We need a small air-driven parallel gripper with two jaws, to hang on robot arms and transfer units and pick up small parts of up to 0.55 kg. The buyers are plants that run their own assembly and packing machines and pay for every stop. Their fitters want two million cycles without maintenance, then to replace worn parts with ordinary bench tools. Plan on 4,000 a year. They buy on price, so it may cost us €60 at most, fingers included. Our own shop mills, turns, saws, welds and prints. Around us are suppliers for castings, sheet metal, mouldings, extrusions, gears, powder metal, springs, rubber, heat treatment and plating.

Each jaw moves 8 mm, and together they grip with 100 N at 6 bar. Supply pressure sags, so the stroke must still complete at 3 bar. It opens by itself when the air is vented. Some users hold rings from inside or want it closed at rest, so a fitter must be able to change it over. Opening and closing should take 0.1 s each at most, and the fingers should return to within 0.1 mm along their travel. We supply plain fingers, but users fit their own, up to 0.1 kg each.

Room is tight: body at most 85 mm long and 32 mm thick, 75 mm from mounting face to fingertips, and nothing sweeping over more than 105 mm. Keep it under 200 g without fingers. Existing brackets have four M4 screws on a 38 x 18 mm rectangle, and side plates have two holes 19 mm apart, for M4 screws from the front or M5 from behind. Dowel holes can be drilled to suit you. Air comes through an M5 fitting, from the side or through the bracket. Users clip in their own 4 mm round magnetic sensors. It works indoors in the dry at 5 to 60 °C, and IP30 is enough.

The designer's answer:

**What the grip and the blows ask**

Each finger must press with 50 N. At the fingertip, 31 mm below the guide, that is 50 × 31 = 1,550 N mm trying to tilt each jaw. Carrying 0.55 kg is mild by comparison: 5.4 N of weight against 100 N of grip needs a friction coefficient of only 0.054 at rest.

The harder case is motion. With 0.1 kg fingers about 0.25 kg moves, and it may close on nothing, or meet an off-centre part with one finger first. I estimate up to 510 N on the gear teeth in that second case, to be tested. Teeth, carrier and end stop must be sized for blows, not for the steady grip.

**A cylinder that lies along the jaws**

An upright piston with a wedge between the jaws is the usual compact layout. Here the return springs are 33.5 mm long as fitted. Standing on a 13.4 mm guide above 24.3 mm of finger and gap, they already reach 71.2 mm, and the 8 mm plug that closes the cylinder takes that past 75 mm. Lying down, the cylinder gives 67.5 mm from mounting face to fingertip.

The bore is 20 mm: 0.6 MPa × 314 mm² = 188 N. The springs take 19 N open and 32 N closed, leaving 169 and 156 N. A 16 mm bore would give 121 − 32 = 89 N, short before any friction. A 22 mm bore would break into the sensor grooves, which leave a 0.8 mm wall at 20 mm.

**Springs that open it for two million cycles**

Two springs of 0.7 mm wire sit side by side in the piston, each at 0.82 N/mm. Stiffer ones would open faster but take from the grip. At 3 bar the piston gives 94 N against their 32 N, so the stroke can complete. The wire works between about 410 and 690 MPa, with an estimated fatigue safety of only 1.2.

**Two jaws back to back on plain ribs**

Ball guides would run more freely, but two sets of rails and carriages do not suit a €60 gripper. The jaws therefore slide on ribs in the housing, greased for life. Set end to end, each jaw would have less than half the body's length to resist tilt. Back to back, each is 73 mm long and keeps about 60 mm on its rib when closed. The closed pair spans 89 mm.

The ribs hold the jaws against tilt and the guide's side walls hold the pair against roll. Guide faces are held within 0.012 mm before coating, which leaves about 0.055 mm of play. Along the travel a tip can rock 0.055 × 31 / 60 = 0.03 mm.

The jaws are 6061-T6 aluminium, milled from flat bar and nickel plated. In steel they would add 2 × 5.9 cm³ × 5.15 g/cm³ = 61 g and exceed the mass limit.

**One jaw driven, the other geared to it**

The piston drives one jaw, and a pinion between two racks moves the other the opposite way. A rocking lever would need 5.7 mm arms swinging through 90° for 8 mm, with pins sliding 1.7 mm in slots under line contact. The pinion has no such sliding slots.

It has 12 teeth of module 0.7 at 25°, and turns 109° on a 4.2 mm pitch radius. In the grip a mesh carries at most 169 / 2 = 85 N, or 0.36 N m. The pinion is case hardened and hobbed. The racks are pressed from steel powder and hardened, which gives finished teeth without cutting.

Its axle is a 3 mm hardened dowel, pressed in from the mounting face through both cylinder walls. The piston's tail is forked to pass it. In the grip the pinion pulls with up to 169 N, 1.8 mm below the last wall: about 115 MPa in bending. A 510 N blow at both meshes makes that 1,020 N and about 690 MPa, and the hole in that thin wall must still be checked for it.

**A carrier that can change sides**

A brass block pressed into the piston reaches down through a window to 0.4 mm above the jaws. A screw from the finger side puts its ground pin into the block. The pin's lever is only about 2.2 mm, so 169 N bends it to about 145 MPa. The block also keeps the piston from turning.

The other jaw has the same hole, filled by a grub screw. With the fingers off, a fitter exchanges the two screws and the gripper is closed at rest. The supplied fingers have screw holes on both sides, so they can face outward for rings.

**The end of the stroke**

Opening, the piston meets the aluminium closure slowly, because the air leaves through a 1 mm orifice. Closing on nothing, I estimate 1.6 m/s with 0.1 kg fingers. A 4 mm nitrile pad takes that blow, and everything that moves has 1.8 mm of spare travel while it gives.

**Making the body from a bar**

At 4,000 a year the housings use under 300 m of bar, enough to justify an extrusion die. The die gives the guide, bore, sensor grooves and core holes close to size. Milling all that from solid would add much machining to every body, and a die casting would need draft in the bore and guide and could be porous under air. The 6063-T6 bar is sawn, machined and hard anodised, so piston and jaws run on the coat.

Moulded covers close the ends. The same turned closure serves both ends of the cylinder, with an O-ring on the air side. One spring pin at each end holds cover and closure together. The fingers are moulded in PA6-GF30, and small moulded sleeves centre them.

**Bought parts, air and sensors**

Seals, magnet ring, pins and standard screws are bought. The side and mounting-face M5 inlets are joined inside, and a sealed screw plugs the one not used. Sensors slide into a groove on either side, and their cables leave through notches in the covers. Nothing inside is electric. The spring side breathes through the window and guide.

**Assembly and repair**

The piston goes in first, then the drive block through the window. Air-end closure and cover follow, then springs, pad and the second closure and cover. The jaws slide in as a pair with racks and pinion, the carrier screw goes in, and the axle locks the pinion.

For repair, the gripper is first vented by hand at its 3/2 valve, since shutting off the supply leaves air trapped in it. A 2 mm key then removes the fingers and the carrier screw. With the left finger off, a punch between the open jaws drives out the axle, and the jaws slide out. The cross pins drive out too.

**Check against the brief**

- Stroke of 8 mm a jaw: met, by 48 mm between the closures − 36 mm of piston − 4 mm of pad.
- 100 N at 6 bar: to be tested. 156 N remains closed, and I expect some 50 N of friction, so the margin is thin. If friction proves higher, the springs must be softer.
- Parts of 0.55 kg: to be tested on real surfaces and motions. The part drops if air is lost. The 3/2 valve that feeds the gripper must therefore keep its position without current and have a non-return valve ahead of it, so that trapped air holds the part for a time still to be tested. A torn hose would still drop it, so the arm must work behind a guard.
- Fingers of 0.1 kg: to be tested. Off-centre work leaves little margin at the teeth, whose fatigue at 510 N must be worked out before release.
- Stroke at 3 bar: to be tested, with 62 N over the springs for friction.
- Opens when vented: to be tested; the springs still push with 19 N at the end.
- Changeover: met, by exchanging two screws. Gripping on the springs alone gives at most 32 N in all, before friction, so rings should be held by air.
- 0.1 s each way: to be tested; I estimate 60 ms opening.
- Return within 0.1 mm: to be tested in the grip, where the load takes up the play. Unloaded, the geared jaw is loose by 0.08 mm at the carrier, 0.06 mm at each mesh and 2 × 0.03 = 0.06 mm from the pinion's play on its axle, 0.26 mm in all, so these fits must be tightened. Sideways, a tip can rock about 0.12 mm.
- Size: met, at 73 of 85 mm long, 28.5 of 32 mm thick, 67.5 of 75 mm to the fingertips and 89 of 105 mm swept, or 92.6 mm with the pad's full spare travel.
- Mass: met, 177 of 200 g without fingers.
- Bracket, side plate, fittings and sensors: met, with four M4 on 38 x 18 mm, two M5 holes 19 mm apart that pass M4 screws, M5 inlets on two faces and 4.2 mm sensor grooves.
- 5 to 60 °C: to be tested. The acetal piston may grow 0.11 mm in its 0.2 mm clearance.
- IP30: to be tested with the jaws closed. Their grease hollows are 4.2 mm deep and 6.6 high. A long hollow that started 3.5 mm from the jaw's end would then show 2 × 8 − 3.5 = 12.5 mm of its length and let a 2.5 mm probe in. It therefore starts 2 × (8 + 1.8) = 19.6 mm from that end, where the other jaw always covers it; that adds about 2 g and leaves less room for grease. The front jaw's pinion room starts 14.9 mm from the same end, and with the pad pressed in by an estimated 0.6 mm it still shows 2 × (8 + 0.6) − 14.9 = 2.3 mm, so the probe must be tried there. There are no wipers.
- Two million cycles: to be tested, springs and teeth first.
- Repair with bench tools: met for fingers and for jaws, which must come as spares with their racks already bonded in. For the piston seal, the pressed-in drive block must first be drawn out through the window, which is the awkward job: it has only plain holes to pull on, and needs a thread for a puller screw before this can count as met.
- €60: not costed; suppliers' quotes for 4,000 a year must settle it. Plain guides, extruded body, pressed racks, moulded covers and fingers, and one closure for both ends serve it.

design.py (build123d, millimetres) builds the pieces and their assembly, and ends with product, the parts list, where each made piece names the folder of its shop programs. Its other words: bodies: what moves as one, the first standing still; joins: how the copies of a body hold; joints: a tree, each at 0 in the pose drawn; flexible: thin and springy; stops: copies that meet at the end of a range; loops: pins that close a linkage; couples: gears, screws, belts and cables; springs: their two ends; order: each copy with the way it comes from, and how far; show: about six seconds of the product at work; stands: false if it is held, hung or bolted down; mounted: what a wall, door or bench holds; in_place: wound, tied or threaded where it sits; carries: the load of its use; yearly: how many are made in a year; spec: the ratings, loads, sizes and flows of such a product; drives: what moves each axis; tools: tool points with their payload; tolerances: datums, sizes and fits that matter, by piece.

FILE: design.py
"""Single-acting pneumatic parallel gripper, 8 mm a jaw, 100 N at 6 bar, set up normally open.

Air drives the piston toward -x. Its drive block takes the carrier screw and the front jaw along, and a pinion between two racks
moves the rear jaw the other way. A rubber buffer ends the stroke, with fingers of up to 0.1 kg each. Two springs open the jaws.
With carrier and grub screw exchanged, the gripper is normally closed.
An outside 3/2 valve feeds and vents the front inlet; the inlet in the base is plugged and sealed. Nothing inside is electric.
Torques: carrier screw 1 N m; screws of the plastic fingers 0.25 N m more than their locking patch takes to turn, which puts 15 MPa under their flanges.
"""
import math

from build123d import *


STROKE = 8
OVERTRAVEL = 1.8  # room for all that moves while the buffer gives
BAR = 6
LEAD_IN = 0.3  # chamfer at the mouths of fits
DRAFT, INSIDE_R = 1, 0.5  # of mouldings
UP = (Align.CENTER, Align.CENTER, Align.MIN)
DOWN = (Align.CENTER, Align.CENTER, Align.MAX)
PITCH = {3: 0.5, 4: 0.7, 5: 0.8}  # ISO 261 coarse threads
TAP_DRILL = {3: 2.5, 4: 3.3, 5: 4.2}
DRILL_POINT, FLAT = 140, 180

# Housing: heights are measured from its underside
BODY_L, BODY_T, BODY_H = 64, 28.5, 43.2
BODY_Z = 24.3  # underside above the fingertips
BODY_R = 4
GUIDE_W, GUIDE_H = 17.6, 13.4
RIB_Z, RIB_H, RIB_GAP = 6.7, 4.5, 11.9
SLOT_Z, SLOT_D, SLOT_MOUTH, SLOT_Y = 20.7, 4.2, 3.2, 12.1  # C-slot for 4 mm round magnetic field sensors
RECESS_Z, RECESS_H, RECESS_DEPTH = 11.8, 8.5, 0.2
BORE_D, BORE_Z = 20, 25.2
MOUTH_D, MOUTH_L = 20.8, 3.7  # at each end; the seals pass the cross pin's holes here without squeeze
BORE_LEAD = 20  # angle of the ramp from mouth to bore: ISO 3601-2 lead-in, and the closure's shoulder
CORE_D, PEG_HOLE, TOP_CORE, RIB_CORE = 3.2, (10.4, 15.9), (11.2, 31.4), (10.9, RIB_Z)  # extruded holes at y, z
MOUNT_PITCH, MOUNT_Z, NOTCH_W, NOTCH_DEPTH = 19, 38.9, 9, 4.7  # ISO 4762 M4 from the front
MOUNT_THREAD = 10  # M5 from the rear
BASE_HOLES, BASE_THREAD, BASE_DRILL = (38, 18), 6.5, 8  # four M4
DOWEL_D, DOWEL_L, DOWEL_IN, DOWEL_DRILL = 3, 8, 5, 5.6  # ISO 2338 m6, tapped home in H7 holes of the base or the rear
BASE_DOWELS = (16.5, -19.5)  # clear of the base inlet's fitting; the base fits its bracket one way only
REAR_DOWELS = 50
PRESS_HOLE, DOWEL_PILOT = 2.98, 2.8  # reamed for the axle; all pin holes are drilled before
DOWEL_HOLE = DOWEL_IN - LEAD_IN + (DOWEL_D - DOWEL_PILOT) / 2  # the pin's chamfer seats where the reamer ends
PORT_X, PORT_Z = 27.2, 37.4
PORT_THREAD, PORT_DRILL = 5.4, 6.7  # M5 pneumatic port for ISO 16030 studs, which are 4 long
BASE_PORT_X = 24.5  # second M5 port
PASSAGE_X, PASSAGE_D = 26.2, 2
ORIFICE_X, ORIFICE_D = 23.9, 1  # sets the speed: it opens within 60 ms, and meets the buffer at 1.6 m/s with fingers of 0.1 kg
PIN_X, PIN_D = 29.5, 2.5
PIN_L, PIN_WALL, PIN_SLOT, PIN_HOLE = 26, 0.5, 0.3, 2.6  # ISO 8752
WINDOW_W, WINDOW_R, WINDOW_TOP, WINDOW_SPARE = 11.7, 2.2, 17.2, 0.5  # the drive block runs in it, and keeps the piston from turning
LABEL_L, LABEL_H, LABEL_T, LABEL_R = 63.4, 8.1, 0.15, 2.5

# End cover
COVER_T, COVER_W, COVER_H, COVER_R = 4.5, 28.3, 42.7, 3.9
COVER_PLAY = 0.2  # round the housing's guide
COVER_BEVEL = 0.25
COVER_NOTCH, COVER_NOTCH_Y, NOTCH_BLEND = 4.8, 12.1, 0.35
COVER_WALL, COVER_RIB = 1.6, 1.2
BOSS_D, BOSS_L, BOSS_WALL = 14, 5, 1.4
PEG_D, PEG_L = 2.9, 3
KEY_W, KEY_SPAN, KEY_L = 1.1, 19.4, 1.5  # lines the closure's hole up for the cross pin

# Closure, the same at both ends of the cylinder: lengths are measured from its outer face
PLUG_D, PLUG_L, PLUG_SET = 19.9, 7.9, 0.1
COLLAR_D, COLLAR_L = 20.7, 3.65  # meets the bore's ramp if it is pushed 0.1 too far
CUP_D, CUP_DEPTH = 14.2, 5
KEYWAY_W, KEYWAY_DEPTH = 1.3, 1.7
ORING_ID, ORING_CORD = 17.5, 1.5  # metric O-ring, squeezed 20%
ORING_AT, ORING_GROOVE_W, ORING_GROOVE_D = 5.9, 2, 17.6
LAND_D = 19.5  # lands on the air side
CHAMBER_X = BODY_L / 2 - PLUG_SET - PLUG_L
PLUG_PIN_AT = BODY_L / 2 - PLUG_SET - PIN_X

# Buffer: 70 Shore A. It gives 0.6 under 6 bar, and 1.3 under the blow of 0.1 kg fingers
BUFFER_L, BUFFER_W, BUFFER_T, BUFFER_R = 16, 14.3, 4, 1.5  # its corners grip the bore, and its sides are free to bulge
BUFFER_MOUTH = 4.4  # of the two eyes that hold the springs' ends

# Piston: lengths are measured from its tail
PISTON_D, PISTON_L = 19.8, 2 * CHAMBER_X - STROKE - BUFFER_T  # acetal grows 0.11 across when warm and damp
NOSE_D, NOSE_L, FRONT_LAND = 10, 0.8, 1.8
SEAL_ID, SEAL_H, SEAL_GROOVE, SEAL_LIP = 14, 2.8, 3.2, 0.2
SPRING_Y, SPRING_OD, SPRING_WIRE, SPRING_COILS, SPRING_FREE = 5.7, 5.5, 0.7, 27, 45
SPRING_RISE = 0.8  # off the axis toward the base, so that the pockets pass over the drive block's seat
POCKET_D, POCKET_DEPTH = 5.8, 21.5
FORK_W, FORK_DEPTH = 3.6, 9.5  # clears the pinion's axle
BLOCK_L, BLOCK_W, BLOCK_H, BLOCK_R = 11.4, 6, 8, 2  # reaches down to the jaws, so that the carrier works in shear
BLOCK_SEAT, BLOCK_PRESS, BLOCK_HOLE = 3.6, 0.08, 3.05  # its seat's floor below the axis; one hole over each jaw
MAGNET_AT, MAGNET_OD, MAGNET_ID, MAGNET_H, MAGNET_SPLIT = 23, 19.4, 14.2, 3, 0.5  # in a groove like the seal's
TAIL_X = CHAMBER_X - PISTON_L
SEAL_AT = PISTON_L - NOSE_L - FRONT_LAND - SEAL_GROOVE
SPRING_FITTED = BUFFER_T + STROKE + POCKET_DEPTH
SPRING_RATE = 81500 * SPRING_WIRE ** 4 / (8 * (SPRING_OD - SPRING_WIRE) ** 3 * SPRING_COILS)  # N/mm

# Jaws: heights are measured from the finger pad, widths from the middle plane
# The flanks guide the pair against roll, and the ribs against pitch. Anodise and nickel leave 0.055 of play each way
FLANK_PLAY, JAW_PLAY, GROOVE_PLAY = 0.045, 0.015, 0.1  # flank to wall, back to middle plane, groove on rib
JAW_L, JAW_W, JAW_H, JAW_BEVEL = 73, GUIDE_W / 2 - FLANK_PLAY, 13.5, 0.3
GROOVE_H, GROOVE_Y = RIB_H + GROOVE_PLAY, 5.85
RELIEF = 0.3  # the other jaw's finger passes under it
CARRIER_X, CARRIER_Y = STROKE / 2, 2.9
CARRIER_SEAT_D, CARRIER_SEAT, CARRIER_TAP, CARRIER_DRILL, CARRIER_HOLE = 5.7, 3.6, 9.6, 10.7, 3  # the head lies two turns above the fingers
CARRIER_L, CARRIER_D, HEAD_D, HEAD_H = 15.5, 2.97, 5.5, 2.2
NECK_D, NECK_L, CARRIER_THREAD = 3, 1.2, 4
SOCKET_AF, SOCKET_DEPTH, SOCKET_DRILL = 2, 1.3, 1.6  # ISO 2936 key
SCREW_XS, SCREW_Y, SCREW_L, SCREW_TAP, SCREW_DRILL = (23, 30.5), 3.5, 10, 6.9, 7.7  # M3
FLANGE_D, FLANGE_H, BUTTON_D, BUTTON_TOP, BUTTON_H = 6.9, 0.7, 5.2, 2.6, 1.65  # ISO 7380-2
SEAT_D, SEAT_DEPTH = 5, 1.4
SLEEVE_D, SLEEVE_BORE, SLEEVE_L = 5.1, 3.2, 2.8
FLUTE_D, FLUTE_DEPTH, FLUTES = 1.2, 0.15, 8  # the ribs between them give when the sleeve is pressed in
PUNCH_D = 2  # with the jaws open and the left finger off, a pin punch drives the axle out between them
HOLLOWS = ((-9.8, -7), (14.8, 15.2))  # centres of their round ends; they lighten it and hold grease, and the other jaw always covers them
HOLLOW_Z, HOLLOW_H, HOLLOW_DEPTH, HOLLOW_R = 2, 6.6, 4.2, 8

# Rack and pinion
MODULE, TEETH, PRESSURE_ANGLE, BACKLASH = 0.7, 12, 25, 0.03  # stout teeth, for the blow when one finger meets the work first
PINION_X, PINION_H, PINION_BORE, PINION_ROOM = -14.5, 3.4, 3.03, 10.6
AXLE_D, AXLE_L = 3, 35  # ISO 8734, pressed flush with the base
AXLE_WAY, AXLE_WAY_FLOOR = 3.3, 7.7  # its tip stands free between the jaws
RACK_L, RACK_W, RACK_H, RACK_GAPS, RACK_PLAY = 24, 3.5, 3.3, 8, 0.12
GEAR_FLOOR = 10.1
PITCH_R = MODULE * TEETH / 2
RACK_Y = PITCH_R - MODULE + RACK_W / 2
FRONT_RACK_X, REAR_RACK_X = PINION_X + STROKE / 2, STROKE / 2 - PINION_X  # each in its own jaw's coordinates
PINION_TURN = math.degrees(STROKE / PITCH_R)
PINION_RUN = STROKE + 2 * OVERTRAVEL  # along each jaw, normally open or normally closed
WINDOW_L, WINDOW_X = BLOCK_W + STROKE + OVERTRAVEL + 2 * WINDOW_SPARE, CARRIER_X - (STROKE + OVERTRAVEL) / 2

# Finger: x from the gripping face, z from the tip
FINGER_L, FINGER_W, FINGER_H, FINGER_GAP = 23.2, 18, 24, 26
TIP_T, KNEE_Z, MOUTH_Z, WEB_T = 6, 17.5, 17.7, 1.4
FINGER_R, ROOT_R = 1, 0.4
FINGER_DRAFT = 0.6  # on flanks and back
GRID, GRID_Z, M3_CLEAR = 6.8, 7.3, 3.4
HEX_AF, HEX_DEPTH, HEX_TAPER, HEX_SINK = 6.1, 0.8, 12, 6.5  # ISO 4032 M3 nuts
ROOT_T, BACK_T, SKIN_T = 4, 1.6, 1.7
CORING_W, CORING_DEPTH = 9, 8  # the melt reaches the solid wall through the columns beside it
FINGER_SEAT_D, FINGER_SEAT_DEPTH = 5.05, 1.9  # tight on the sleeve's ribs, and 0.5 clear of its gate

JAW_Z = FINGER_H
GROOVE_Z = BODY_Z + RIB_Z - JAW_Z
AXIS_Z = BODY_Z + BORE_Z
SPRING_Z = AXIS_Z + SPRING_RISE
BASE_Z = BODY_Z + BODY_H
GEAR_Z = JAW_Z + GEAR_FLOOR
BLOCK_Z = AXIS_Z - BLOCK_SEAT - BLOCK_H


def tan(degrees):
    return math.tan(math.radians(degrees))


def point_length(d, point=DRILL_POINT):
    """The length of a drill's point."""
    return d / 2 / tan(point / 2)


def drilled(*steps, point=DRILL_POINT):
    """A stepped hole that runs from z = 0 down: (diameter, depth) for each step."""
    outline, top = [(0, 0)], 0
    for d, depth in steps:
        outline += [(d / 2, -top), (d / 2, -depth)]
        top = depth
    with BuildPart(mode=Mode.PRIVATE) as hole:
        with BuildSketch(Plane.XZ):
            Polygon(*outline, (0, -top - point_length(steps[-1][0], point)), align=None)
        revolve(axis=Axis.Z)
    return hole.part


def countersink(d):
    """The lead-in at the mouth of a hole that runs from z = 0 down."""
    return Solid.make_cone(d / 2, d / 2 + LEAD_IN, LEAD_IN, Plane.XY.offset(-LEAD_IN))


def guide_opening(play=0.0):
    """The I-shaped opening in which the two jaws run, open below."""
    with BuildSketch(mode=Mode.PRIVATE) as opening:
        with Locations((0, GUIDE_H + play)):
            Rectangle(GUIDE_W + 2 * play, GUIDE_H + 2, align=(Align.CENTER, Align.MAX))
        with Locations((RIB_GAP / 2 + play + GUIDE_W / 2, RIB_Z), (-RIB_GAP / 2 - play - GUIDE_W / 2, RIB_Z)):
            Rectangle(GUIDE_W, RIB_H - 2 * play, mode=Mode.SUBTRACT)
    return opening.sketch


def housing_section(bore=BORE_D, stock=0.0):
    """The housing's section in y and z; with a smaller bore and stock in the guide, that of the extruded bar."""
    with BuildSketch(mode=Mode.PRIVATE) as section:
        Rectangle(BODY_T, BODY_H, align=(Align.CENTER, Align.MIN))
        fillet(section.vertices().group_by(Axis.Y)[0], BODY_R)
        add(guide_opening(-stock), mode=Mode.SUBTRACT)
        with Locations((0, BORE_Z)):
            Circle(bore / 2, mode=Mode.SUBTRACT)
        for side in (1, -1):
            with Locations((side * SLOT_Y, SLOT_Z)):
                Circle(SLOT_D / 2, mode=Mode.SUBTRACT)
            with Locations((side * BODY_T / 2, SLOT_Z)):
                Rectangle(BODY_T - 2 * SLOT_Y, SLOT_MOUTH, mode=Mode.SUBTRACT)
            with Locations((side * BODY_T / 2, RECESS_Z)):
                Rectangle(2 * RECESS_DEPTH, RECESS_H, mode=Mode.SUBTRACT)
            with Locations(*[(side * y, z) for y, z in (PEG_HOLE, TOP_CORE, RIB_CORE)]):
                Circle(CORE_D / 2, mode=Mode.SUBTRACT)
    return section.sketch


def make_housing():
    """Extruded body: cylinder, jaw guide and sensor slots. The origin is the middle of its underside."""
    base, front = Plane.XY.offset(BODY_H), Plane.XZ.offset(BODY_T / 2)
    rear = Plane((0, BODY_T / 2, 0), x_dir=(-1, 0, 0), z_dir=(0, 1, 0))
    with BuildPart() as housing:
        with BuildSketch(Plane.YZ):
            add(housing_section())
        extrude(amount=BODY_L / 2, both=True)
        with Locations(*[Plane((side * BODY_L / 2, 0, BORE_Z), z_dir=(side, 0, 0)) for side in (1, -1)]):  # mouths and ramps of the bore
            add(drilled((MOUTH_D, MOUTH_L), point=2 * BORE_LEAD), mode=Mode.SUBTRACT)
        with BuildSketch(front):  # notches for the heads of the mounting screws
            with Locations(*[(side * MOUNT_PITCH / 2, MOUNT_Z + NOTCH_W / 2) for side in (1, -1)]):
                SlotCenterToCenter(NOTCH_W, NOTCH_W, rotation=90)
        extrude(amount=-NOTCH_DEPTH, mode=Mode.SUBTRACT)
        with BuildSketch(Plane.XY.offset(GUIDE_H)):  # the drive block's window
            with Locations((WINDOW_X, 0)):
                RectangleRounded(WINDOW_L, WINDOW_W, WINDOW_R)
        extrude(amount=WINDOW_TOP - GUIDE_H, mode=Mode.SUBTRACT)
        with Locations(rear):
            with Locations((MOUNT_PITCH / 2, MOUNT_Z), (-MOUNT_PITCH / 2, MOUNT_Z)):
                add(drilled((5, MOUNT_THREAD), (TAP_DRILL[5], BODY_T)), mode=Mode.SUBTRACT)
            with Locations((REAR_DOWELS / 2, MOUNT_Z), (-REAR_DOWELS / 2, MOUNT_Z)):
                add([drilled((DOWEL_D, DOWEL_HOLE), (DOWEL_PILOT, DOWEL_DRILL)), countersink(DOWEL_D)], mode=Mode.SUBTRACT)
        with Locations(front):
            with Locations((PORT_X, PORT_Z)):
                add(drilled((5, PORT_THREAD), (TAP_DRILL[5], PORT_DRILL), point=FLAT), mode=Mode.SUBTRACT)
            with Locations((PASSAGE_X, PORT_Z)):
                add(drilled((PASSAGE_D, BODY_T / 2)), mode=Mode.SUBTRACT)
            with Locations((PIN_X, BORE_Z), (-PIN_X, BORE_Z)):
                add(drilled((PIN_D, BODY_T)), mode=Mode.SUBTRACT)
        with Locations(base):
            with GridLocations(*BASE_HOLES, 2, 2):
                add([drilled((4, BASE_THREAD), (TAP_DRILL[4], BASE_DRILL)), countersink(4)], mode=Mode.SUBTRACT)
            with Locations(*[(x, 0) for x in BASE_DOWELS]):
                add([drilled((DOWEL_D, DOWEL_HOLE), (DOWEL_PILOT, DOWEL_DRILL)), countersink(DOWEL_D)], mode=Mode.SUBTRACT)
            with Locations((BASE_PORT_X, 0)):
                add(drilled((5, PORT_THREAD), (TAP_DRILL[5], BODY_H - PORT_Z + PASSAGE_D / 2), point=FLAT), mode=Mode.SUBTRACT)
            with Locations((ORIFICE_X, 0)):
                add(drilled((ORIFICE_D, BODY_H - BORE_Z)), mode=Mode.SUBTRACT)
            with Locations((PINION_X, 0)):
                add([drilled((PRESS_HOLE, BODY_H - GUIDE_H)), countersink(PRESS_HOLE)], mode=Mode.SUBTRACT)
    return housing.part


def cover_skin(wall=0.0):
    """The cover's rounded block, or the room that lies a wall inside it."""
    with BuildPart(mode=Mode.PRIVATE) as skin:
        with Locations((0, 0, wall)):
            Box(COVER_T - wall, COVER_W - 2 * wall, COVER_H, align=(Align.MIN, Align.CENTER, Align.MIN))
        top, seam = skin.faces().sort_by(Axis.Z)[-1], skin.faces().sort_by(Axis.X)[0]
        fillet(skin.edges() - top.edges() - seam.edges(), COVER_R - wall)
        split(bisect_by=Plane((0, 0, COVER_H - wall), z_dir=(tan(2 * DRAFT), 0, 1)), keep=Keep.BOTTOM)
    return skin.part


def cover_notches():
    """The two notches through which the sensors slide in."""
    with BuildSketch(mode=Mode.PRIVATE) as notches:
        with Locations(*[(side * (COVER_NOTCH_Y + COVER_NOTCH), SLOT_Z) for side in (1, -1)]):
            SlotCenterToCenter(2 * COVER_NOTCH, COVER_NOTCH)
    return notches.sketch


def cover_room():
    """The hollow in the cover's inner side, round its boss and rib."""
    with BuildPart(mode=Mode.PRIVATE) as room:
        with BuildSketch(Plane.YZ) as outline:
            with Locations((0, GUIDE_H + COVER_PLAY + COVER_WALL)):
                Rectangle(2 * (COVER_NOTCH_Y - COVER_NOTCH / 2 - COVER_WALL), COVER_H, align=(Align.CENTER, Align.MIN))
            with Locations((0, SLOT_Z + COVER_NOTCH / 2 + COVER_WALL)):
                Rectangle(COVER_W, COVER_H, align=(Align.CENTER, Align.MIN))
            fillet(outline.vertices().filter_by(lambda v: abs(v.X) < COVER_NOTCH_Y and v.Y < COVER_H), COVER_WALL)
            leg, rib = GUIDE_W / 2 + COVER_PLAY + COVER_WALL, RIB_GAP / 2 + COVER_PLAY + COVER_WALL
            for side in (1, -1):  # the legs beside the jaws
                with Locations((side * (leg + COVER_T), 0)):
                    RectangleRounded(2 * COVER_T, 2 * GUIDE_H, INSIDE_R)
                with Locations((side * (rib + COVER_T), RIB_Z)):
                    SlotOverall(2 * COVER_T, RIB_H - 2 * COVER_WALL)
        extrude(amount=COVER_T, taper=DRAFT)
        add(cover_skin(COVER_WALL), mode=Mode.INTERSECT)
        with BuildSketch(Plane.YZ.offset(COVER_T)):
            with Locations((0, BORE_Z)):
                Rectangle(COVER_RIB + 0.1, 2 * COVER_H)
        extrude(amount=-COVER_T, taper=DRAFT, mode=Mode.SUBTRACT)
    return room.part


def make_end_cover():
    """Moulded cover. x = 0 lies on the housing's end, z = 0 at the housing's underside."""
    floor = COVER_T - COVER_WALL
    root, lean = BOSS_D / 2 + floor * tan(DRAFT), (floor + BOSS_L) * tan(DRAFT)
    with BuildPart() as cover:
        add(cover_skin())
        with BuildSketch(Plane.YZ):
            add(cover_notches())
        extrude(amount=COVER_T, taper=-DRAFT, mode=Mode.SUBTRACT)
        skin = cover.faces().filter_by(lambda f: f.bounding_box().size.Z > 2 * COVER_NOTCH and f.center().X > 0.1)
        fillet([e for f in skin for e in f.edges() if abs(e.center().Z - SLOT_Z) < COVER_NOTCH], NOTCH_BLEND)
        add(cover_room(), mode=Mode.SUBTRACT)
        with BuildSketch(Plane.YZ):
            add(guide_opening(COVER_PLAY))
        extrude(amount=COVER_T, taper=-DRAFT, mode=Mode.SUBTRACT)
        with BuildSketch(Plane.YZ.offset(COVER_T - COVER_BEVEL)):
            add(guide_opening(COVER_PLAY))
        extrude(amount=COVER_BEVEL, taper=-45, mode=Mode.SUBTRACT)
        with BuildSketch(Plane.YZ):  # the key stands on the rib
            with Locations((0, BORE_Z)):
                Rectangle(KEY_W, KEY_SPAN)
        extrude(amount=-KEY_L, taper=5 * DRAFT)
        with Locations(Plane((floor, 0, BORE_Z), z_dir=(-1, 0, 0))):  # hollow boss, which the cross pin holds
            Cone(root, root - lean, floor + BOSS_L, align=UP)
            chamfer(cover.edges().group_by(Axis.X)[0], LEAD_IN)
            Cone(root - BOSS_WALL - lean, root - BOSS_WALL, floor + BOSS_L, align=UP, mode=Mode.SUBTRACT)
            fillet(cover.edges(Select.LAST).group_by(Axis.X)[-1], INSIDE_R)
        with Locations(*[Plane((0, side * PEG_HOLE[0], PEG_HOLE[1]), z_dir=(-1, 0, 0)) for side in (1, -1)]):
            Cone(PEG_D / 2, PEG_D / 2 - PEG_L * tan(3 * DRAFT), PEG_L, align=UP)
        with Locations(Plane((PIN_X - BODY_L / 2, 0, BORE_Z), z_dir=(0, 1, 0))):
            Cylinder(PIN_HOLE / 2, COVER_W, mode=Mode.SUBTRACT)
    return cover.part


def closure_outline():
    """Half section of the closure's outside, as radius and length."""
    collar, r, land, root = COLLAR_D / 2, PLUG_D / 2, LAND_D / 2, ORING_GROOVE_D / 2
    a, b = ORING_AT - ORING_GROOVE_W / 2, ORING_AT + ORING_GROOVE_W / 2
    return [(collar - LEAD_IN, 0), (collar, LEAD_IN), (collar, COLLAR_L), (r, COLLAR_L + (collar - r) / tan(BORE_LEAD)), (r, a), (root, a), (root, b),
            (land, b), (land, PLUG_L - 2 * LEAD_IN), (land - 2 * LEAD_IN, PLUG_L)]


def make_closure():
    """Turned plug: one shuts the air side, and the other, without an O-ring, bears springs and buffer. z runs inward from its outer face."""
    with BuildPart() as closure:
        with BuildSketch(Plane.XZ):
            Polygon(*closure_outline(), (0, PLUG_L), (0, CUP_DEPTH), (CUP_D / 2, CUP_DEPTH), (CUP_D / 2, LEAD_IN), (CUP_D / 2 + LEAD_IN, 0), align=None)
        revolve(axis=Axis.Z)
        Box(MOUTH_D, KEYWAY_W, KEYWAY_DEPTH, align=UP, mode=Mode.SUBTRACT)
        with Locations(Plane((0, 0, PLUG_PIN_AT), z_dir=(0, 1, 0))):
            Cylinder(PIN_HOLE / 2, MOUTH_D, mode=Mode.SUBTRACT)
    return closure.part


def make_buffer():
    """Rubber pad that the piston's tail meets. The springs pass through its eyes and stand on the closure; +x looks at the jaws."""
    with BuildPart() as buffer:
        with BuildSketch():
            RectangleRounded(BUFFER_W, BUFFER_L, BUFFER_R)
            with Locations((-SPRING_RISE, SPRING_Y), (-SPRING_RISE, -SPRING_Y)):
                Circle(POCKET_D / 2, mode=Mode.SUBTRACT)
            with Locations((-SPRING_RISE, BUFFER_L / 2), (-SPRING_RISE, -BUFFER_L / 2)):
                Rectangle(BUFFER_MOUTH, BUFFER_L - 2 * SPRING_Y, mode=Mode.SUBTRACT)
        extrude(amount=BUFFER_T)
    return buffer.part


def piston_outline():
    """Half section of the piston, as radius and length from the tail."""
    r, land, c, face = PISTON_D / 2, LAND_D / 2, LEAD_IN, PISTON_L - NOSE_L
    groove = lambda at, beyond: [(r, at), (SEAL_ID / 2, at), (SEAL_ID / 2, at + SEAL_GROOVE), (beyond, at + SEAL_GROOVE)]
    return [(r - 2 * c, 0), (r, 2 * c), *groove(MAGNET_AT, r), *groove(SEAL_AT, land),
            (land, face - 2 * c), (land - 2 * c, face), (NOSE_D / 2 + NOSE_L, face), (NOSE_D / 2, PISTON_L)]


def make_piston():
    """z runs from the tail to the nose; +x looks at the jaws."""
    with BuildPart() as piston:
        with BuildSketch(Plane.XZ):
            Polygon((0, 0), *piston_outline(), (0, PISTON_L), align=None)
        revolve(axis=Axis.Z)
        with Locations(*[Plane((-SPRING_RISE, side * SPRING_Y, 0), z_dir=(0, 0, -1)) for side in (1, -1)]):
            add([drilled((POCKET_D, POCKET_DEPTH), point=FLAT), countersink(POCKET_D)], mode=Mode.SUBTRACT)
        with BuildSketch(Plane.YZ):  # fork, with its lead-in
            half, c = FORK_W / 2, LEAD_IN
            Polygon((half + c, 0), (half, c), (half, FORK_DEPTH), (-half, FORK_DEPTH), (-half, c), (-half - c, 0), align=None)
        extrude(amount=BORE_D, both=True, mode=Mode.SUBTRACT)
        with BuildSketch(Plane.YZ.offset(BLOCK_SEAT)):  # the drive block's seat
            with Locations((0, CARRIER_X - TAIL_X)):
                RectangleRounded(BLOCK_L - BLOCK_PRESS, BLOCK_W - BLOCK_PRESS, BLOCK_R - BLOCK_PRESS / 2)
        extrude(amount=BORE_D, mode=Mode.SUBTRACT)
    return piston.part


def make_drive_block():
    """Brass block, pressed into the piston through the window. It is the same either way up."""
    with BuildPart() as block:
        with BuildSketch():
            RectangleRounded(BLOCK_L, BLOCK_W, BLOCK_R)
            with GridLocations(2 * CARRIER_Y, 0, 2, 1):
                Circle(BLOCK_HOLE / 2, mode=Mode.SUBTRACT)
        extrude(amount=BLOCK_H)
        chamfer(block.faces().filter_by(Axis.Z).edges(), LEAD_IN)
    return block.part


def jaw(rack_x):
    """A jaw with its finger pad at +x and z = 0, its back toward y = 0 and its groove toward -y."""
    end, c, pad = JAW_L / 2, JAW_BEVEL, FINGER_GAP / 2
    underside = Plane((0, 0, 0), x_dir=(1, 0, 0), z_dir=(0, 0, -1))
    with BuildPart() as body:
        with Locations((0, -JAW_PLAY, 0)):
            Box(JAW_L, JAW_W - JAW_PLAY, JAW_H, align=(Align.CENTER, Align.MAX, Align.MIN))
        chamfer(body.edges(), c)
        with BuildSketch(Plane.XZ):  # relief beside the finger pad
            Polygon((pad, 0), (pad, RELIEF), (c - end, RELIEF), (-end, RELIEF + c), (-end, 0), align=None)
        extrude(amount=JAW_W, mode=Mode.SUBTRACT)
        with BuildSketch(Plane.XZ.offset(GROOVE_Y)):  # guide groove, flared at its ends
            with Locations((0, GROOVE_Z)):
                h = GROOVE_H / 2
                Polygon((end, h + c), (end - c, h), (c - end, h), (-end, h + c), (-end, -h - c), (c - end, -h), (end - c, -h), (end, -h - c), align=None)
        extrude(amount=JAW_W, mode=Mode.SUBTRACT)
        with BuildSketch(Plane.XY.offset(GROOVE_Z)):  # the end edges of its floor
            with Locations((end, -GROOVE_Y), (-end, -GROOVE_Y)):
                RegularPolygon(c, 4)
        extrude(amount=GROOVE_H / 2, both=True, mode=Mode.SUBTRACT)
        with BuildSketch(Plane.XY.offset(HOLLOW_Z)):
            for a, b in HOLLOWS:
                with Locations(((a + b) / 2, HOLLOW_R - HOLLOW_DEPTH)):
                    SlotCenterToCenter(b - a, 2 * HOLLOW_R)
        extrude(amount=HOLLOW_H, mode=Mode.SUBTRACT)
        with Locations((rack_x - STROKE / 2, 0, 0)):  # half of the punch's way
            Cylinder(PUNCH_D / 2, HOLLOW_Z, align=UP, mode=Mode.SUBTRACT)
        with BuildSketch(Plane.XY.offset(AXLE_WAY_FLOOR)):  # half of the axle's way
            with Locations((rack_x, 0)):
                SlotCenterToCenter(PINION_RUN, AXLE_WAY)
        extrude(amount=JAW_H, mode=Mode.SUBTRACT)
        with BuildSketch():  # seat of the carrier's head, open to the back
            with Locations((CARRIER_X, 0)):
                SlotCenterToCenter(2 * CARRIER_Y, CARRIER_SEAT_D, rotation=90)
        extrude(amount=CARRIER_SEAT, mode=Mode.SUBTRACT)
        with BuildSketch(Plane.XY.offset(GEAR_FLOOR)):  # room for the pinion, and the rack's seat
            with Locations((rack_x, 0)):
                SlotCenterToCenter(PINION_RUN, PINION_ROOM)
            with Locations((rack_x, -RACK_Y)):
                SlotOverall(RACK_L, RACK_W)
        extrude(amount=JAW_H, mode=Mode.SUBTRACT)
        with BuildSketch(Plane.XY.offset(JAW_H - LEAD_IN)):
            with Locations((rack_x, -RACK_Y)):
                SlotOverall(RACK_L, RACK_W)
        extrude(amount=LEAD_IN, taper=-45, mode=Mode.SUBTRACT)
        with Locations((CARRIER_X, -CARRIER_Y, JAW_H)):
            add(countersink(CARRIER_HOLE), mode=Mode.SUBTRACT)
        with Locations(underside):
            with Locations((CARRIER_X, CARRIER_Y)):
                add(drilled((4, CARRIER_TAP), (TAP_DRILL[4], CARRIER_DRILL), (CARRIER_HOLE, JAW_H)), mode=Mode.SUBTRACT)
            with Locations(*[(x, SCREW_Y) for x in SCREW_XS]):
                add([drilled((SEAT_D, SEAT_DEPTH), (3, SCREW_TAP), (TAP_DRILL[3], SCREW_DRILL)), countersink(SEAT_D)], mode=Mode.SUBTRACT)
    return body.part


def make_front_jaw():
    return jaw(FRONT_RACK_X)


def make_rear_jaw():
    return jaw(REAR_RACK_X)


def rack_outline():
    """The rack in plan: teeth toward +y, with a tooth in the middle, and round ends that key it into the jaw."""
    pitch, line = math.pi * MODULE, RACK_W / 2 - MODULE
    half = lambda rise: pitch / 4 + BACKLASH / 2 + rise * tan(PRESSURE_ANGLE)
    with BuildSketch(mode=Mode.PRIVATE) as gap:
        Polygon((half(-1.25 * MODULE), line - 1.25 * MODULE), (half(MODULE), line + MODULE), (-half(MODULE), line + MODULE), (-half(-1.25 * MODULE), line - 1.25 * MODULE), align=None)
        fillet(gap.vertices().group_by(Axis.Y)[0], 0.3 * MODULE)
    with BuildSketch(mode=Mode.PRIVATE) as outline:
        SlotOverall(RACK_L - RACK_PLAY, RACK_W - RACK_PLAY)
        with GridLocations(pitch, 0, RACK_GAPS, 1):
            add(gap.sketch, mode=Mode.SUBTRACT)
    return outline.sketch


def make_rack():
    with BuildPart() as rack:
        extrude(rack_outline(), amount=RACK_H)
    return rack.part


def make_pinion():
    """Involute spur gear with a tooth on +x."""
    alpha = math.radians(PRESSURE_ANGLE)
    base, tip, root = PITCH_R * math.cos(alpha), PITCH_R + MODULE, PITCH_R - 1.25 * MODULE
    involute = lambda a: math.tan(a) - a
    half = lambda r: (math.pi * MODULE / 2 - BACKLASH) / 2 / PITCH_R + involute(alpha) - involute(math.acos(min(base / r, 1)))
    polar = lambda r, a: (r * math.cos(a), r * math.sin(a))
    radii = [base + (tip - base) * (k / 5) ** 1.5 for k in range(6)]
    with BuildSketch() as tooth:
        with BuildLine():
            for side in (1, -1):
                Spline([polar(r, side * half(r)) for r in radii])
                Line((0, 0), polar(base, side * half(base)))
            ThreePointArc(polar(tip, half(tip)), (tip, 0), polar(tip, -half(tip)))
        make_face()
    with BuildPart() as pinion:
        with BuildSketch():
            Circle(root)
            with PolarLocations(0, TEETH):
                add(tooth.sketch)
            Circle(PINION_BORE / 2, mode=Mode.SUBTRACT)
        extrude(amount=PINION_H)
        with Locations((0, 0, PINION_H)):
            add(countersink(PINION_BORE), mode=Mode.SUBTRACT)
        with Locations(Plane((0, 0, 0), z_dir=(0, 0, -1))):
            add(countersink(PINION_BORE), mode=Mode.SUBTRACT)
    return pinion.part


def carrier_outline():
    """Half section of the carrier screw: head, neck, M4 thread, then the plain pin that takes the shear."""
    head, neck, r = HEAD_D / 2, NECK_D / 2, CARRIER_D / 2
    start, end = HEAD_H + NECK_L, HEAD_H + NECK_L + CARRIER_THREAD
    return [(head - LEAD_IN, 0), (head, LEAD_IN), (head, HEAD_H), (neck, HEAD_H), (neck, start), (2, start), (2, end - (2 - r)), (r, end),
            (r, CARRIER_L - LEAD_IN), (r - LEAD_IN, CARRIER_L)]


def make_carrier_screw():
    with BuildPart() as carrier:
        with BuildSketch(Plane.XZ):
            Polygon((0, 0), *carrier_outline(), (0, CARRIER_L), align=None)
        revolve(axis=Axis.Z)
        with BuildSketch():
            RegularPolygon(SOCKET_AF / 2, 6, major_radius=False)
        extrude(amount=SOCKET_DEPTH, mode=Mode.SUBTRACT)
        with Locations(Plane((0, 0, 0), z_dir=(0, 0, -1))):
            add(drilled((SOCKET_AF, SOCKET_DRILL)), mode=Mode.SUBTRACT)
    return carrier.part


GRID_HOLES = [(side * GRID / 2, GRID_Z + level * GRID / 2) for side in (1, -1) for level in (1, -1)]  # y, z
HEX_HOLES = [(-GRID / 2, GRID_Z + GRID / 2), (GRID / 2, GRID_Z - GRID / 2)]
ROOT_HOLES = [(x - FINGER_GAP / 2, side * SCREW_Y) for x in SCREW_XS for side in (1, -1)]  # both rows, so that it can face outward


def finger_skin():
    """The finger's wedge, with draft on its flanks and back."""
    lean = FINGER_H * tan(FINGER_DRAFT)
    with BuildPart(mode=Mode.PRIVATE) as skin:
        with BuildSketch(Plane.XZ):
            Polygon((0, 0), (TIP_T, 0), (FINGER_L - (FINGER_H - KNEE_Z) * tan(FINGER_DRAFT), KNEE_Z), (FINGER_L, FINGER_H), (0, FINGER_H), align=None)
        extrude(amount=FINGER_W, both=True)
        with BuildSketch(Plane.YZ):
            Polygon((FINGER_W / 2 - lean, 0), (FINGER_W / 2, FINGER_H), (-FINGER_W / 2, FINGER_H), (lean - FINGER_W / 2, 0), align=None)
        extrude(amount=FINGER_L, mode=Mode.INTERSECT)
        fillet(skin.edges() - skin.faces().sort_by(Axis.Z)[-1].edges(), FINGER_R)
        fillet(skin.faces().sort_by(Axis.Z)[-1].edges(), ROOT_R)
    return skin.part


def finger_room():
    """The open back of the finger, and the recess behind its rim in which the screw heads lie."""
    lean = tan(FINGER_DRAFT)
    wall, width = TIP_T - MOUTH_Z * lean, FINGER_W - 2 * WEB_T + 2 * MOUTH_Z * lean
    with BuildPart(mode=Mode.PRIVATE) as room:
        with BuildSketch():
            with Locations((wall, 0)):
                RectangleRounded(2 * FINGER_L, width, FINGER_R, align=(Align.MIN, Align.CENTER))
        extrude(amount=FINGER_H - ROOT_T, taper=FINGER_DRAFT)
        with BuildSketch(Plane.XZ):
            back = FINGER_L - BACK_T
            Polygon((back, MOUTH_Z), (3 * FINGER_L, MOUTH_Z), (3 * FINGER_L, FINGER_H), (back - (FINGER_H - MOUTH_Z) * tan(DRAFT), FINGER_H), align=None)
        extrude(amount=FINGER_W, both=True, mode=Mode.SUBTRACT)
        fillet(room.edges().filter_by(lambda e: abs(e.center().X - back) < 0.2 and MOUTH_Z + 1 < e.center().Z < FINGER_H - ROOT_T - 1), FINGER_R)
        fillet(room.faces().sort_by(Axis.Z)[-1].edges(), INSIDE_R)
    return room.part


def nut_seats(x, way):
    """The two shallow, countersunk hexagons in the face at x, which go in along way."""
    with BuildPart(mode=Mode.PRIVATE) as seats:
        with BuildSketch(Plane.YZ.offset(x)):
            with Locations(*HEX_HOLES):
                RegularPolygon(HEX_AF / 2, 6, major_radius=False, rotation=90)
        extrude(amount=way * HEX_DEPTH, taper=HEX_TAPER)
        with Locations(*[Plane((x, y, z), z_dir=(way, 0, 0)) for y, z in HEX_HOLES]):
            Cone(HEX_SINK / 2, (HEX_SINK - HEX_DEPTH) / 2, HEX_DEPTH / 2, align=UP)
    return seats.part


def make_finger():
    """Moulded finger. The gripping face lies at x = 0, the tip at z = 0."""
    with BuildPart() as finger:
        add(finger_skin())
        add(finger_room(), mode=Mode.SUBTRACT)
        add([nut_seats(0, 1), nut_seats(TIP_T, -1)], mode=Mode.SUBTRACT)
        with BuildSketch(Plane.YZ):
            with Locations(*GRID_HOLES):
                Circle(M3_CLEAR / 2)
        extrude(amount=TIP_T, mode=Mode.SUBTRACT)
        with BuildSketch(Plane.XY.offset(FINGER_H)):  # the gripping wall is cored from the root
            with Locations((TIP_T / 2, 0)):
                RectangleRounded(TIP_T - 2 * SKIN_T, CORING_W, FINGER_R)
        extrude(amount=-CORING_DEPTH, taper=DRAFT, mode=Mode.SUBTRACT)
        fillet(finger.edges(Select.LAST).group_by(Axis.Z)[0], INSIDE_R)
        with Locations(*[(x, y, FINGER_H) for x, y in ROOT_HOLES]):
            add([drilled((FINGER_SEAT_D, FINGER_SEAT_DEPTH), (M3_CLEAR, ROOT_T), point=FLAT), countersink(FINGER_SEAT_D)], mode=Mode.SUBTRACT)
    return finger.part


def make_centring_sleeve():
    with BuildPart() as sleeve:
        Cylinder(SLEEVE_D / 2, SLEEVE_L, align=UP)
        chamfer(sleeve.edges().sort_by(Axis.Z)[-1], LEAD_IN)
        Hole(SLEEVE_BORE / 2)
        with PolarLocations((SLEEVE_D + FLUTE_D) / 2 - FLUTE_DEPTH, FLUTES, start_angle=180 / FLUTES):
            Hole(FLUTE_D / 2)
    return sleeve.part


def label_outline():
    with BuildSketch(mode=Mode.PRIVATE) as outline:
        Rectangle(LABEL_L, LABEL_H)
        fillet(outline.vertices().group_by(Axis.X)[-1], LABEL_R)
    return outline.sketch


def make_label():
    with BuildPart() as label:
        extrude(label_outline(), amount=LABEL_T)
    return label.part


def make_return_spring():
    """The room that the coils take at their fitted length"""
    with BuildPart() as spring:
        Cylinder(SPRING_OD / 2, SPRING_FITTED, align=UP)
        Hole(SPRING_OD / 2 - SPRING_WIRE)
    return spring.part


def make_piston_seal():
    """Pneumatic U-cup: heel at z = 0, lips toward the air, drawn as they stand before fitting."""
    inner, outer, h = SEAL_ID / 2, BORE_D / 2, SEAL_H
    middle, lip = (inner + outer) / 2, 0.6
    with BuildPart() as seal:
        with BuildSketch(Plane.XZ):
            Polygon((inner, 0), (outer - SEAL_LIP, 0), (outer - SEAL_LIP, 0.4 * h), (outer + SEAL_LIP, 0.9 * h), (outer + SEAL_LIP - lip, h), (middle + 0.2, h / 2),
                    (middle - 0.2, h / 2), (inner - SEAL_LIP + lip, h), (inner - SEAL_LIP, 0.9 * h), (inner, 0.4 * h), align=None)
        revolve(axis=Axis.Z)
    return seal.part


def make_closure_seal():
    with BuildPart() as ring:
        Torus((ORING_ID + ORING_CORD) / 2, ORING_CORD / 2)
    return ring.part


def make_magnet():
    """Split ring of rubber-bonded ferrite; the split looks away from the sensor slots."""
    with BuildPart() as ring:
        Cylinder(MAGNET_OD / 2, MAGNET_H, align=UP)
        Hole(MAGNET_ID / 2)
        Box(MAGNET_OD, MAGNET_SPLIT, MAGNET_H, align=(Align.MAX, Align.CENTER, Align.MIN), mode=Mode.SUBTRACT)
    return ring.part


def dowel(d, length):
    """A pin that stands on z = 0, with both ends chamfered."""
    with BuildPart() as pin:
        Cylinder(d / 2, length, align=UP)
        chamfer(pin.edges().filter_by(GeomType.CIRCLE), LEAD_IN)
    return pin.part


def make_pinion_axle():
    return dowel(AXLE_D, AXLE_L)


def make_locating_pin():
    return dowel(DOWEL_D, DOWEL_L)


def make_cross_pin():
    """Slotted spring pin, as fitted, with its slot in the line of the load."""
    with BuildPart() as pin:
        Cylinder(PIN_D / 2, PIN_L)
        chamfer(pin.edges().filter_by(GeomType.CIRCLE), PIN_WALL / 2)
        Hole(PIN_D / 2 - PIN_WALL)
        Box(PIN_D, PIN_SLOT, PIN_L, align=(Align.MIN, Align.CENTER, Align.CENTER), mode=Mode.SUBTRACT)
    return pin.part


def screw(d, length, key, socket, head=False):
    """A hexagon socket screw whose shank runs down from z = 0: a set screw, or one with a flanged button head."""
    with BuildPart() as body:
        Cylinder(d / 2, length, align=DOWN)
        chamfer(body.edges().filter_by(GeomType.CIRCLE).sort_by(Axis.Z)[0], 0.12 * d)
        if head:
            with BuildSketch(Plane.XZ):
                with BuildLine():
                    Polyline((BUTTON_TOP / 2, BUTTON_H), (0, BUTTON_H), (0, 0), (FLANGE_D / 2, 0), (FLANGE_D / 2, FLANGE_H), (BUTTON_D / 2, FLANGE_H))
                    RadiusArc((BUTTON_TOP / 2, BUTTON_H), (BUTTON_D / 2, FLANGE_H), d)
                make_face()
            revolve(axis=Axis.Z)
        with BuildSketch(Plane.XY.offset(BUTTON_H if head else 0)):
            RegularPolygon(key / 2, 6, major_radius=False)
        extrude(amount=-socket, mode=Mode.SUBTRACT)
    return body.part


def make_finger_screw():
    return screw(3, SCREW_L, 2, 1.1, head=True)


def make_grub_screw():
    return screw(4, 4, 2, 1.6)


def make_port_plug():
    return screw(5, 4, 2.5, 1.6)


def thread(d, start, way, depth, male=False):
    """An entry for product: a thread that runs from start along way."""
    return {"male": male, "d": d, "pitch": PITCH[d], "from": list(start), "to": [s + w * depth for s, w in zip(start, way)]}

SIDES = (Location(), Rotation(0, 0, 180))  # right finger on the front jaw, left finger on the rear jaw
ALONG_X = Rotation(0, 90, 0)
PISTON_PLACE = Location((TAIL_X, 0, AXIS_Z)) * ALONG_X
CLOSURE_PLACES = [side * Location((PLUG_SET - BODY_L / 2, 0, AXIS_Z)) * ALONG_X for side in reversed(SIDES)]  # air end, spring end

if __name__ == "__main__":
    cover, finger, rack, sleeve, finger_screw = make_end_cover(), make_finger(), make_rack(), make_centring_sleeve(), make_finger_screw()
    closure, spring, cross_pin, locating_pin = make_closure(), make_return_spring(), make_cross_pin(), make_locating_pin()
    assembly = Compound(children=[
        Location((0, 0, BODY_Z)) * make_housing(),  # Housing-1
        *[side * Location((BODY_L / 2, 0, BODY_Z)) * cover for side in SIDES],  # End cover
        *[side * Location((PIN_X, 0, AXIS_Z), (90, 0, 0)) * cross_pin for side in SIDES],  # Cross pin
        *[place * closure for place in CLOSURE_PLACES],  # Closure
        CLOSURE_PLACES[0] * Location((0, 0, ORING_AT)) * make_closure_seal(),  # Closure seal-1
        CLOSURE_PLACES[1] * Location((0, 0, PLUG_L)) * make_buffer(),  # Buffer-1
        *[Location((-CHAMBER_X, y, SPRING_Z)) * ALONG_X * spring for y in (-SPRING_Y, SPRING_Y)],  # Return spring
        PISTON_PLACE * make_piston(),  # Piston-1
        PISTON_PLACE * Location((0, 0, SEAL_AT)) * make_piston_seal(),  # Piston seal-1
        PISTON_PLACE * Location((0, 0, MAGNET_AT + (SEAL_GROOVE - MAGNET_H) / 2)) * make_magnet(),  # Magnet-1
        Location((CARRIER_X, 0, BLOCK_Z), (0, 0, 90)) * make_drive_block(),  # Drive block-1
        Location((0, 0, JAW_Z)) * make_front_jaw(),  # Front jaw-1
        SIDES[1] * Location((0, 0, JAW_Z)) * make_rear_jaw(),  # Rear jaw-1
        *[side * Location((x, -RACK_Y, GEAR_Z)) * rack for side, x in zip(SIDES, (FRONT_RACK_X, REAR_RACK_X))],  # Rack
        Location((PINION_X, 0, GEAR_Z + 0.1), (0, 0, PINION_TURN / 2 + 180 / TEETH)) * make_pinion(),  # Pinion-1
        Location((PINION_X, 0, BASE_Z - AXLE_L)) * make_pinion_axle(),  # Pinion axle-1
        Location((CARRIER_X, -CARRIER_Y, JAW_Z + CARRIER_SEAT - HEAD_H)) * make_carrier_screw(),  # Carrier screw-1
        Location((-CARRIER_X, CARRIER_Y, JAW_Z + CARRIER_SEAT), (180, 0, 0)) * make_grub_screw(),  # Grub screw-1
        Location((BASE_PORT_X, 0, BASE_Z - 0.1)) * make_port_plug(),  # Port plug-1
        *[Location((x, 0, BASE_Z - DOWEL_IN)) * locating_pin for x in BASE_DOWELS],  # Locating pin
        Location((0, RECESS_DEPTH - BODY_T / 2, BODY_Z + RECESS_Z), (90, 0, 0)) * make_label(),  # Label-1
        *[side * Location((FINGER_GAP / 2, 0, 0)) * finger for side in SIDES],  # Finger
        *[side * Location((x, -SCREW_Y, JAW_Z + SEAT_DEPTH - SLEEVE_L)) * sleeve for side in SIDES for x in SCREW_XS],  # Centring sleeve
        *[side * Location((x, -SCREW_Y, FINGER_H - ROOT_T), (180, 0, 0)) * finger_screw for side in SIDES for x in SCREW_XS],  # Finger screw
    ])

PISTON_FORCE = round(BAR / 10 * math.pi * BORE_D ** 2 / 4)
FORCE_OPEN, FORCE_SHUT = (round(PISTON_FORCE - 2 * SPRING_RATE * (SPRING_FREE - SPRING_FITTED + travel)) for travel in (0, STROKE))
JAW_THREADS = [thread(4, (CARRIER_X, -CARRIER_Y, CARRIER_SEAT), (0, 0, 1), CARRIER_TAP - CARRIER_SEAT),
               *[thread(3, (x, -SCREW_Y, SEAT_DEPTH), (0, 0, 1), SCREW_TAP - SEAT_DEPTH) for x in SCREW_XS]]
GUIDE_BAND = 0.012  # plus or minus, on the guide's faces before coating
JAW_TOLERANCES = {"general": "ISO 2768-mK", "datums": [[0, -JAW_PLAY, GEAR_FLOOR - 1], [0, -RIB_GAP / 2 - 1, GROOVE_Z + GROOVE_H / 2], [JAW_L / 2, -SCREW_Y, GROOVE_Z]],
                  "features": [{"at": [0, -JAW_W, GEAR_FLOOR + 1], "place": GUIDE_BAND}, {"at": [0, -RIB_GAP / 2 - 1, GROOVE_Z - GROOVE_H / 2], "place": GUIDE_BAND}]}
RIGHT, LEFT, ABOVE, BELOW, FRONT = [1, 0, 0], [-1, 0, 0], [0, 0, 1], [0, 0, -1], [0, -1, 0]

product = {
    "name": "Pneumatic two-jaw parallel gripper, single-acting, 20 mm bore",
    "yearly": 4000,
    "pieces": {
        "Housing": {"folder": "housing", "material": "aluminium 6063-T6", "finish": "#26272b anodised"},
        "End cover": {"folder": "end_cover", "material": "PA6-GF30", "finish": "#26272b plastic"},
        "Closure": {"folder": "closure", "material": "aluminium 6061-T6", "finish": "aluminium"},
        "Buffer": {"folder": "buffer", "material": "rubber NBR", "finish": "black rubber"},
        "Piston": {"folder": "piston", "material": "acetal (POM)", "finish": "white plastic"},
        "Drive block": {"folder": "drive_block", "material": "brass C360", "finish": "brass"},
        "Return spring": {"folder": "return_spring", "material": "spring steel", "finish": "steel"},  # EN 10270-1 DH wire, stress relieved
        "Front jaw": {"folder": "front_jaw", "material": "aluminium 6061-T6", "finish": "#e2e3ea nickel", "threads": JAW_THREADS},
        "Rear jaw": {"folder": "rear_jaw", "material": "aluminium 6061-T6", "finish": "#e2e3ea nickel", "threads": JAW_THREADS},
        "Rack": {"folder": "rack", "material": "sintered steel", "finish": "steel"},
        "Pinion": {"folder": "pinion", "material": "case-hardening steel 16MnCr5", "finish": "steel"},
        # The carrier screw and the grub screw have a nylon locking patch, which holds again after they are exchanged
        "Carrier screw": {"folder": "carrier_screw", "material": "alloy steel 42CrMo4", "finish": "blackened steel",
                          "threads": [thread(4, (0, 0, HEAD_H + NECK_L), (0, 0, 1), CARRIER_THREAD, male=True)]},
        "Finger": {"folder": "finger", "material": "PA6-GF30", "finish": "#9296a1 plastic"},
        "Centring sleeve": {"folder": "centring_sleeve", "material": "PA6-GF30", "finish": "#9296a1 plastic"},
        "Label": {"folder": "label", "material": "PET", "finish": "#26272b plastic"},
        "Piston seal": {"bought": "pneumatic piston lip seal 20 x 14 x 2.8, NBR u-cup, 12 bar", "material": "rubber NBR", "finish": "black rubber", "grams": 0.4},
        "Closure seal": {"bought": "ORING 17.5x1.5", "material": "rubber NBR"},
        # The magnet is mostly ferrite powder, and rubber only its binder
        "Magnet": {"bought": "magnet ring for 20 mm pneumatic pistons, 19.4 x 14.2 x 3, split, ferrite in NBR", "material": "rubber NBR", "finish": "black rubber", "grams": 1.5},
        "Cross pin": {"bought": "slotted spring pin ISO 8752 2.5 x 26, heavy duty, 4.38 kN", "material": "spring steel", "finish": "blackened steel", "grams": 0.6, "flexible": True},
        "Pinion axle": {"bought": "hardened dowel pin 3 m6 x 35, steel, ISO 8734", "material": "hardened steel, 60 HRC", "finish": "ground steel", "grams": 1.94},
        "Locating pin": {"bought": "ISO2338 3x8"},
        "Grub screw": {"bought": "ISO4026 M4x4"},
        # The plug's dry coat seals and locks it flush, can be undone by key, and leaves nothing that could run into the orifice
        "Port plug": {"bought": "set screw ISO 4026 M5 x 4, pre-coated with thread sealant", "material": "steel", "finish": "blackened steel", "grams": 0.45,
                      "threads": [thread(5, (0, 0, 0), (0, 0, -1), 4, male=True)]},
        "Finger screw": {"bought": "flanged button head screw ISO 7380-2 M3 x 10, class 10.9, with thread lock patch", "material": "steel", "finish": "blackened steel", "grams": 0.75,
                         "threads": [thread(3, (0, 0, 0), (0, 0, -1), SCREW_L, male=True)]},
    },
    "bodies": {
        "housing": ["Housing-1"],
        "piston": ["Piston-1", "Piston seal-1", "Magnet-1", "Drive block-1"],
        "front jaw": ["Front jaw-1", "Rack-1", "Carrier screw-1", "Finger-1", "Centring sleeve-1", "Centring sleeve-2", "Finger screw-1", "Finger screw-2"],
        "pinion": ["Pinion-1"],
        "rear jaw": ["Rear jaw-1", "Rack-2", "Grub screw-1", "Finger-2", "Centring sleeve-3", "Centring sleeve-4", "Finger screw-3", "Finger screw-4"],
    },
    "joins": [
        *[[pin, "Housing-1", "press"] for pin in ("Cross pin-1", "Cross pin-2", "Pinion axle-1", "Locating pin-1", "Locating pin-2")],
        *[[f"Centring sleeve-{k}", "Front jaw-1" if k < 3 else "Rear jaw-1", "press"] for k in (1, 2, 3, 4)],
        *[[f"Centring sleeve-{k}", "Finger-1" if k < 3 else "Finger-2", "press"] for k in (1, 2, 3, 4)],
        ["Drive block-1", "Piston-1", "press"], ["Buffer-1", "Housing-1", "press"],
        ["Port plug-1", "Housing-1", "glue"],  # its thread sealant
        # The racks' round ends carry the load; retaining compound fills the play, and cures while a jig sets the teeth from the jaw's flank within 0.01
        ["Rack-1", "Front jaw-1", "glue"], ["Rack-2", "Rear jaw-1", "glue"], ["Label-1", "Housing-1", "glue"],
    ],
    "joints": [
        {"name": "piston", "type": "slide", "on": "housing", "moves": "piston", "at": [CARRIER_X, 0, AXIS_Z], "axis": LEFT, "range": [0, STROKE]},
        {"name": "front jaw", "type": "slide", "on": "housing", "moves": "front jaw", "at": [0, -GROOVE_Y, BODY_Z + RIB_Z], "axis": LEFT, "range": [0, STROKE]},
        # The pinion has no stop of its own: the racks turn it through PINION_TURN
        {"name": "pinion", "type": "hinge", "on": "housing", "moves": "pinion", "at": [PINION_X, 0, GEAR_Z + PINION_H / 2], "axis": BELOW},
        {"name": "rear jaw", "type": "slide", "on": "housing", "moves": "rear jaw", "at": [0, GROOVE_Y, BODY_Z + RIB_Z], "axis": RIGHT, "range": [0, STROKE]},
    ],
    # Normally open only; set up normally closed, the block's other hole drives the rear jaw
    "loops": [{"between": ["piston", "front jaw"], "at": [CARRIER_X, -CARRIER_Y, BLOCK_Z + CARRIER_D / 2], "axis": ABOVE}],
    "couples": [
        {"follows": "pinion", "drive": "front jaw", "ratio": PINION_TURN / STROKE, "between": ["Pinion-1", "Rack-1"]},
        {"follows": "rear jaw", "drive": "pinion", "ratio": STROKE / PINION_TURN, "between": ["Rack-2", "Pinion-1"]},
    ],
    "stops": [{"joint": "piston", "at": 0, "between": ["Piston-1", "Closure-1"]}, {"joint": "piston", "at": STROKE, "between": ["Piston-1", "Buffer-1"]}],
    "springs": [{"copy": f"Return spring-{k}", "from": ["housing", [-CHAMBER_X, y, SPRING_Z]], "to": ["piston", [SPRING_FITTED - CHAMBER_X, y, SPRING_Z]]}
                for k, y in ((1, -SPRING_Y), (2, SPRING_Y))],
    # Air drives one way only, and the springs the other
    "drives": [{"joint": "piston", "by": ["Housing-1", "Piston-1"], "rated": FORCE_SHUT, "peak": FORCE_OPEN, "speed": 200}],
    "tools": [{"on": "Finger-1", "at": [FINGER_GAP / 2, 0, GRID_Z], "payload_kg": 0.55}],
    "order": [
        {"put": ["Housing-1"]},
        {"group": "piston", "steps": [
            {"put": ["Piston-1"]},
            {"put": ["Magnet-1"], "in_place": "opened"},
            {"put": ["Piston seal-1"], "from": RIGHT, "travel": 10},
        ]},
        # The spring end is still open: a blade in the fork turns the block's seat to the window
        {"put": ["@piston"], "from": RIGHT, "travel": 50},
        {"put": ["Drive block-1"], "from": BELOW, "travel": 26},
        # Each cover holds its closure by boss and key, and brings it to the cross pin's holes as it seats on the housing
        {"group": "air end", "steps": [{"put": ["Closure-1"]}, {"put": ["Closure seal-1"], "from": LEFT, "travel": 6}, {"put": ["End cover-1"], "from": RIGHT, "travel": 10}]},
        {"put": ["@air end"], "from": RIGHT, "travel": 12},
        {"put": ["Cross pin-1"], "from": FRONT, "travel": 30},
        {"put": ["Return spring-1", "Return spring-2"], "from": LEFT, "travel": 46},
        {"put": ["Buffer-1"], "from": LEFT, "travel": 16},
        {"group": "spring end", "steps": [{"put": ["Closure-2"]}, {"put": ["End cover-2"], "from": LEFT, "travel": 10}]},
        {"put": ["@spring end"], "from": LEFT, "travel": 12},
        {"put": ["Cross pin-2"], "from": FRONT, "travel": 30},
        {"group": "jaws", "steps": [
            {"put": ["Front jaw-1"]},
            {"put": ["Rear jaw-1"], "from": [0, 1, 0], "travel": 10},
            {"put": ["Rack-1", "Rack-2"], "from": ABOVE, "travel": 8},
            {"put": ["Pinion-1"], "from": ABOVE, "travel": 8},
        ]},
        {"put": ["@jaws"], "from": RIGHT, "travel": 78},
        {"put": ["Carrier screw-1", "Grub screw-1"], "from": BELOW, "travel": 20},
        # The carrier holds the front jaw; with the rear jaw flush with it, the racks hold the pinion under the axle's hole
        {"put": ["Pinion axle-1"], "from": ABOVE, "travel": 40},
        {"put": ["Port plug-1"], "from": ABOVE, "travel": 10},
        {"put": ["Label-1"], "from": FRONT, "travel": 10},
        # What follows comes loose in the box, and the user fits it
        {"put": ["Locating pin-1", "Locating pin-2"], "from": ABOVE, "travel": 10},
        {"put": [f"Centring sleeve-{k}" for k in (1, 2, 3, 4)], "from": BELOW, "travel": 8},
        {"put": ["Finger-1", "Finger-2"], "from": BELOW, "travel": 10},
        {"put": [f"Finger screw-{k}" for k in (1, 2, 3, 4)], "from": BELOW, "travel": 32},
    ],
    "show": [{"move": {"piston": STROKE}, "seconds": 1.2}, {"move": {"piston": STROKE}, "seconds": 0.8}, {"move": {"piston": 0}, "seconds": 1.4},
             {"move": {"piston": STROKE}, "seconds": 0.8}, {"move": {"piston": STROKE}, "seconds": 0.6}, {"move": {"piston": 0}, "seconds": 1.2}],
    "tolerances": {
        "Housing": {"general": "ISO 2768-mK", "datums": [[0, -GUIDE_W / 2, 2], [0, -RIB_GAP / 2 - 1, RIB_Z + RIB_H / 2], [BODY_L / 2, 0, MOUNT_Z]],
                    "features": [{"at": [0, GUIDE_W / 2, 2], "place": GUIDE_BAND},
                                 *[{"at": [0, side * (RIB_GAP / 2 + 1), RIB_Z + level * RIB_H / 2], "place": GUIDE_BAND} for side, level in ((-1, -1), (1, -1), (1, 1))],
                                 {"at": [0, 0, BORE_Z + BORE_D / 2], "size": "H8", "ra": 0.4},
                                 {"at": [PINION_X, 0, GUIDE_H + 1], "position": 0.05},  # the axle, midway between the racks
                                 *[{"at": [x, 0, BODY_H - DOWEL_IN / 2], "size": "H7", "position": 0.05} for x in BASE_DOWELS]]},
        "Front jaw": JAW_TOLERANCES, "Rear jaw": JAW_TOLERANCES,
    },
    "stands": False,
    "mounted": ["Housing-1"],
    "carries": [{"on": ["Finger-1", "Finger-2"], "newtons": 5.4}],
    "spec": {
        "grams": 177, "ip": 30, "celsius": [5, 60],
        "size": [BODY_L + 2 * COVER_T, BODY_T, BASE_Z + DOWEL_L - DOWEL_IN],
        "mates": [["Housing-1", "M5"], ["Housing-1", "M4"]],
        # The 100 N are 50 N on each jaw, summed here on one
        "work": [{"drive": "piston", "by": "fluid", "out": "rear jaw", "travel": STROKE, "newtons": 100, "rated": PISTON_FORCE}],
        "loads": [{"in": "Housing-1", "bar": BAR},
                  *[{"on": f"Finger-{k}", "newtons": 50, "way": [side, 0, 0], "at": [side * FINGER_GAP / 2, 0, GRID_Z]} for k, side in ((1, 1), (2, -1))]],
        "flows": [{"of": "air", "bar": BAR, "in": [PORT_X, 1 - BODY_T / 2, BODY_Z + PORT_Z], "out": [CHAMBER_X - NOSE_L / 2, 0, AXIS_Z + BORE_D / 3]}],
    },
}
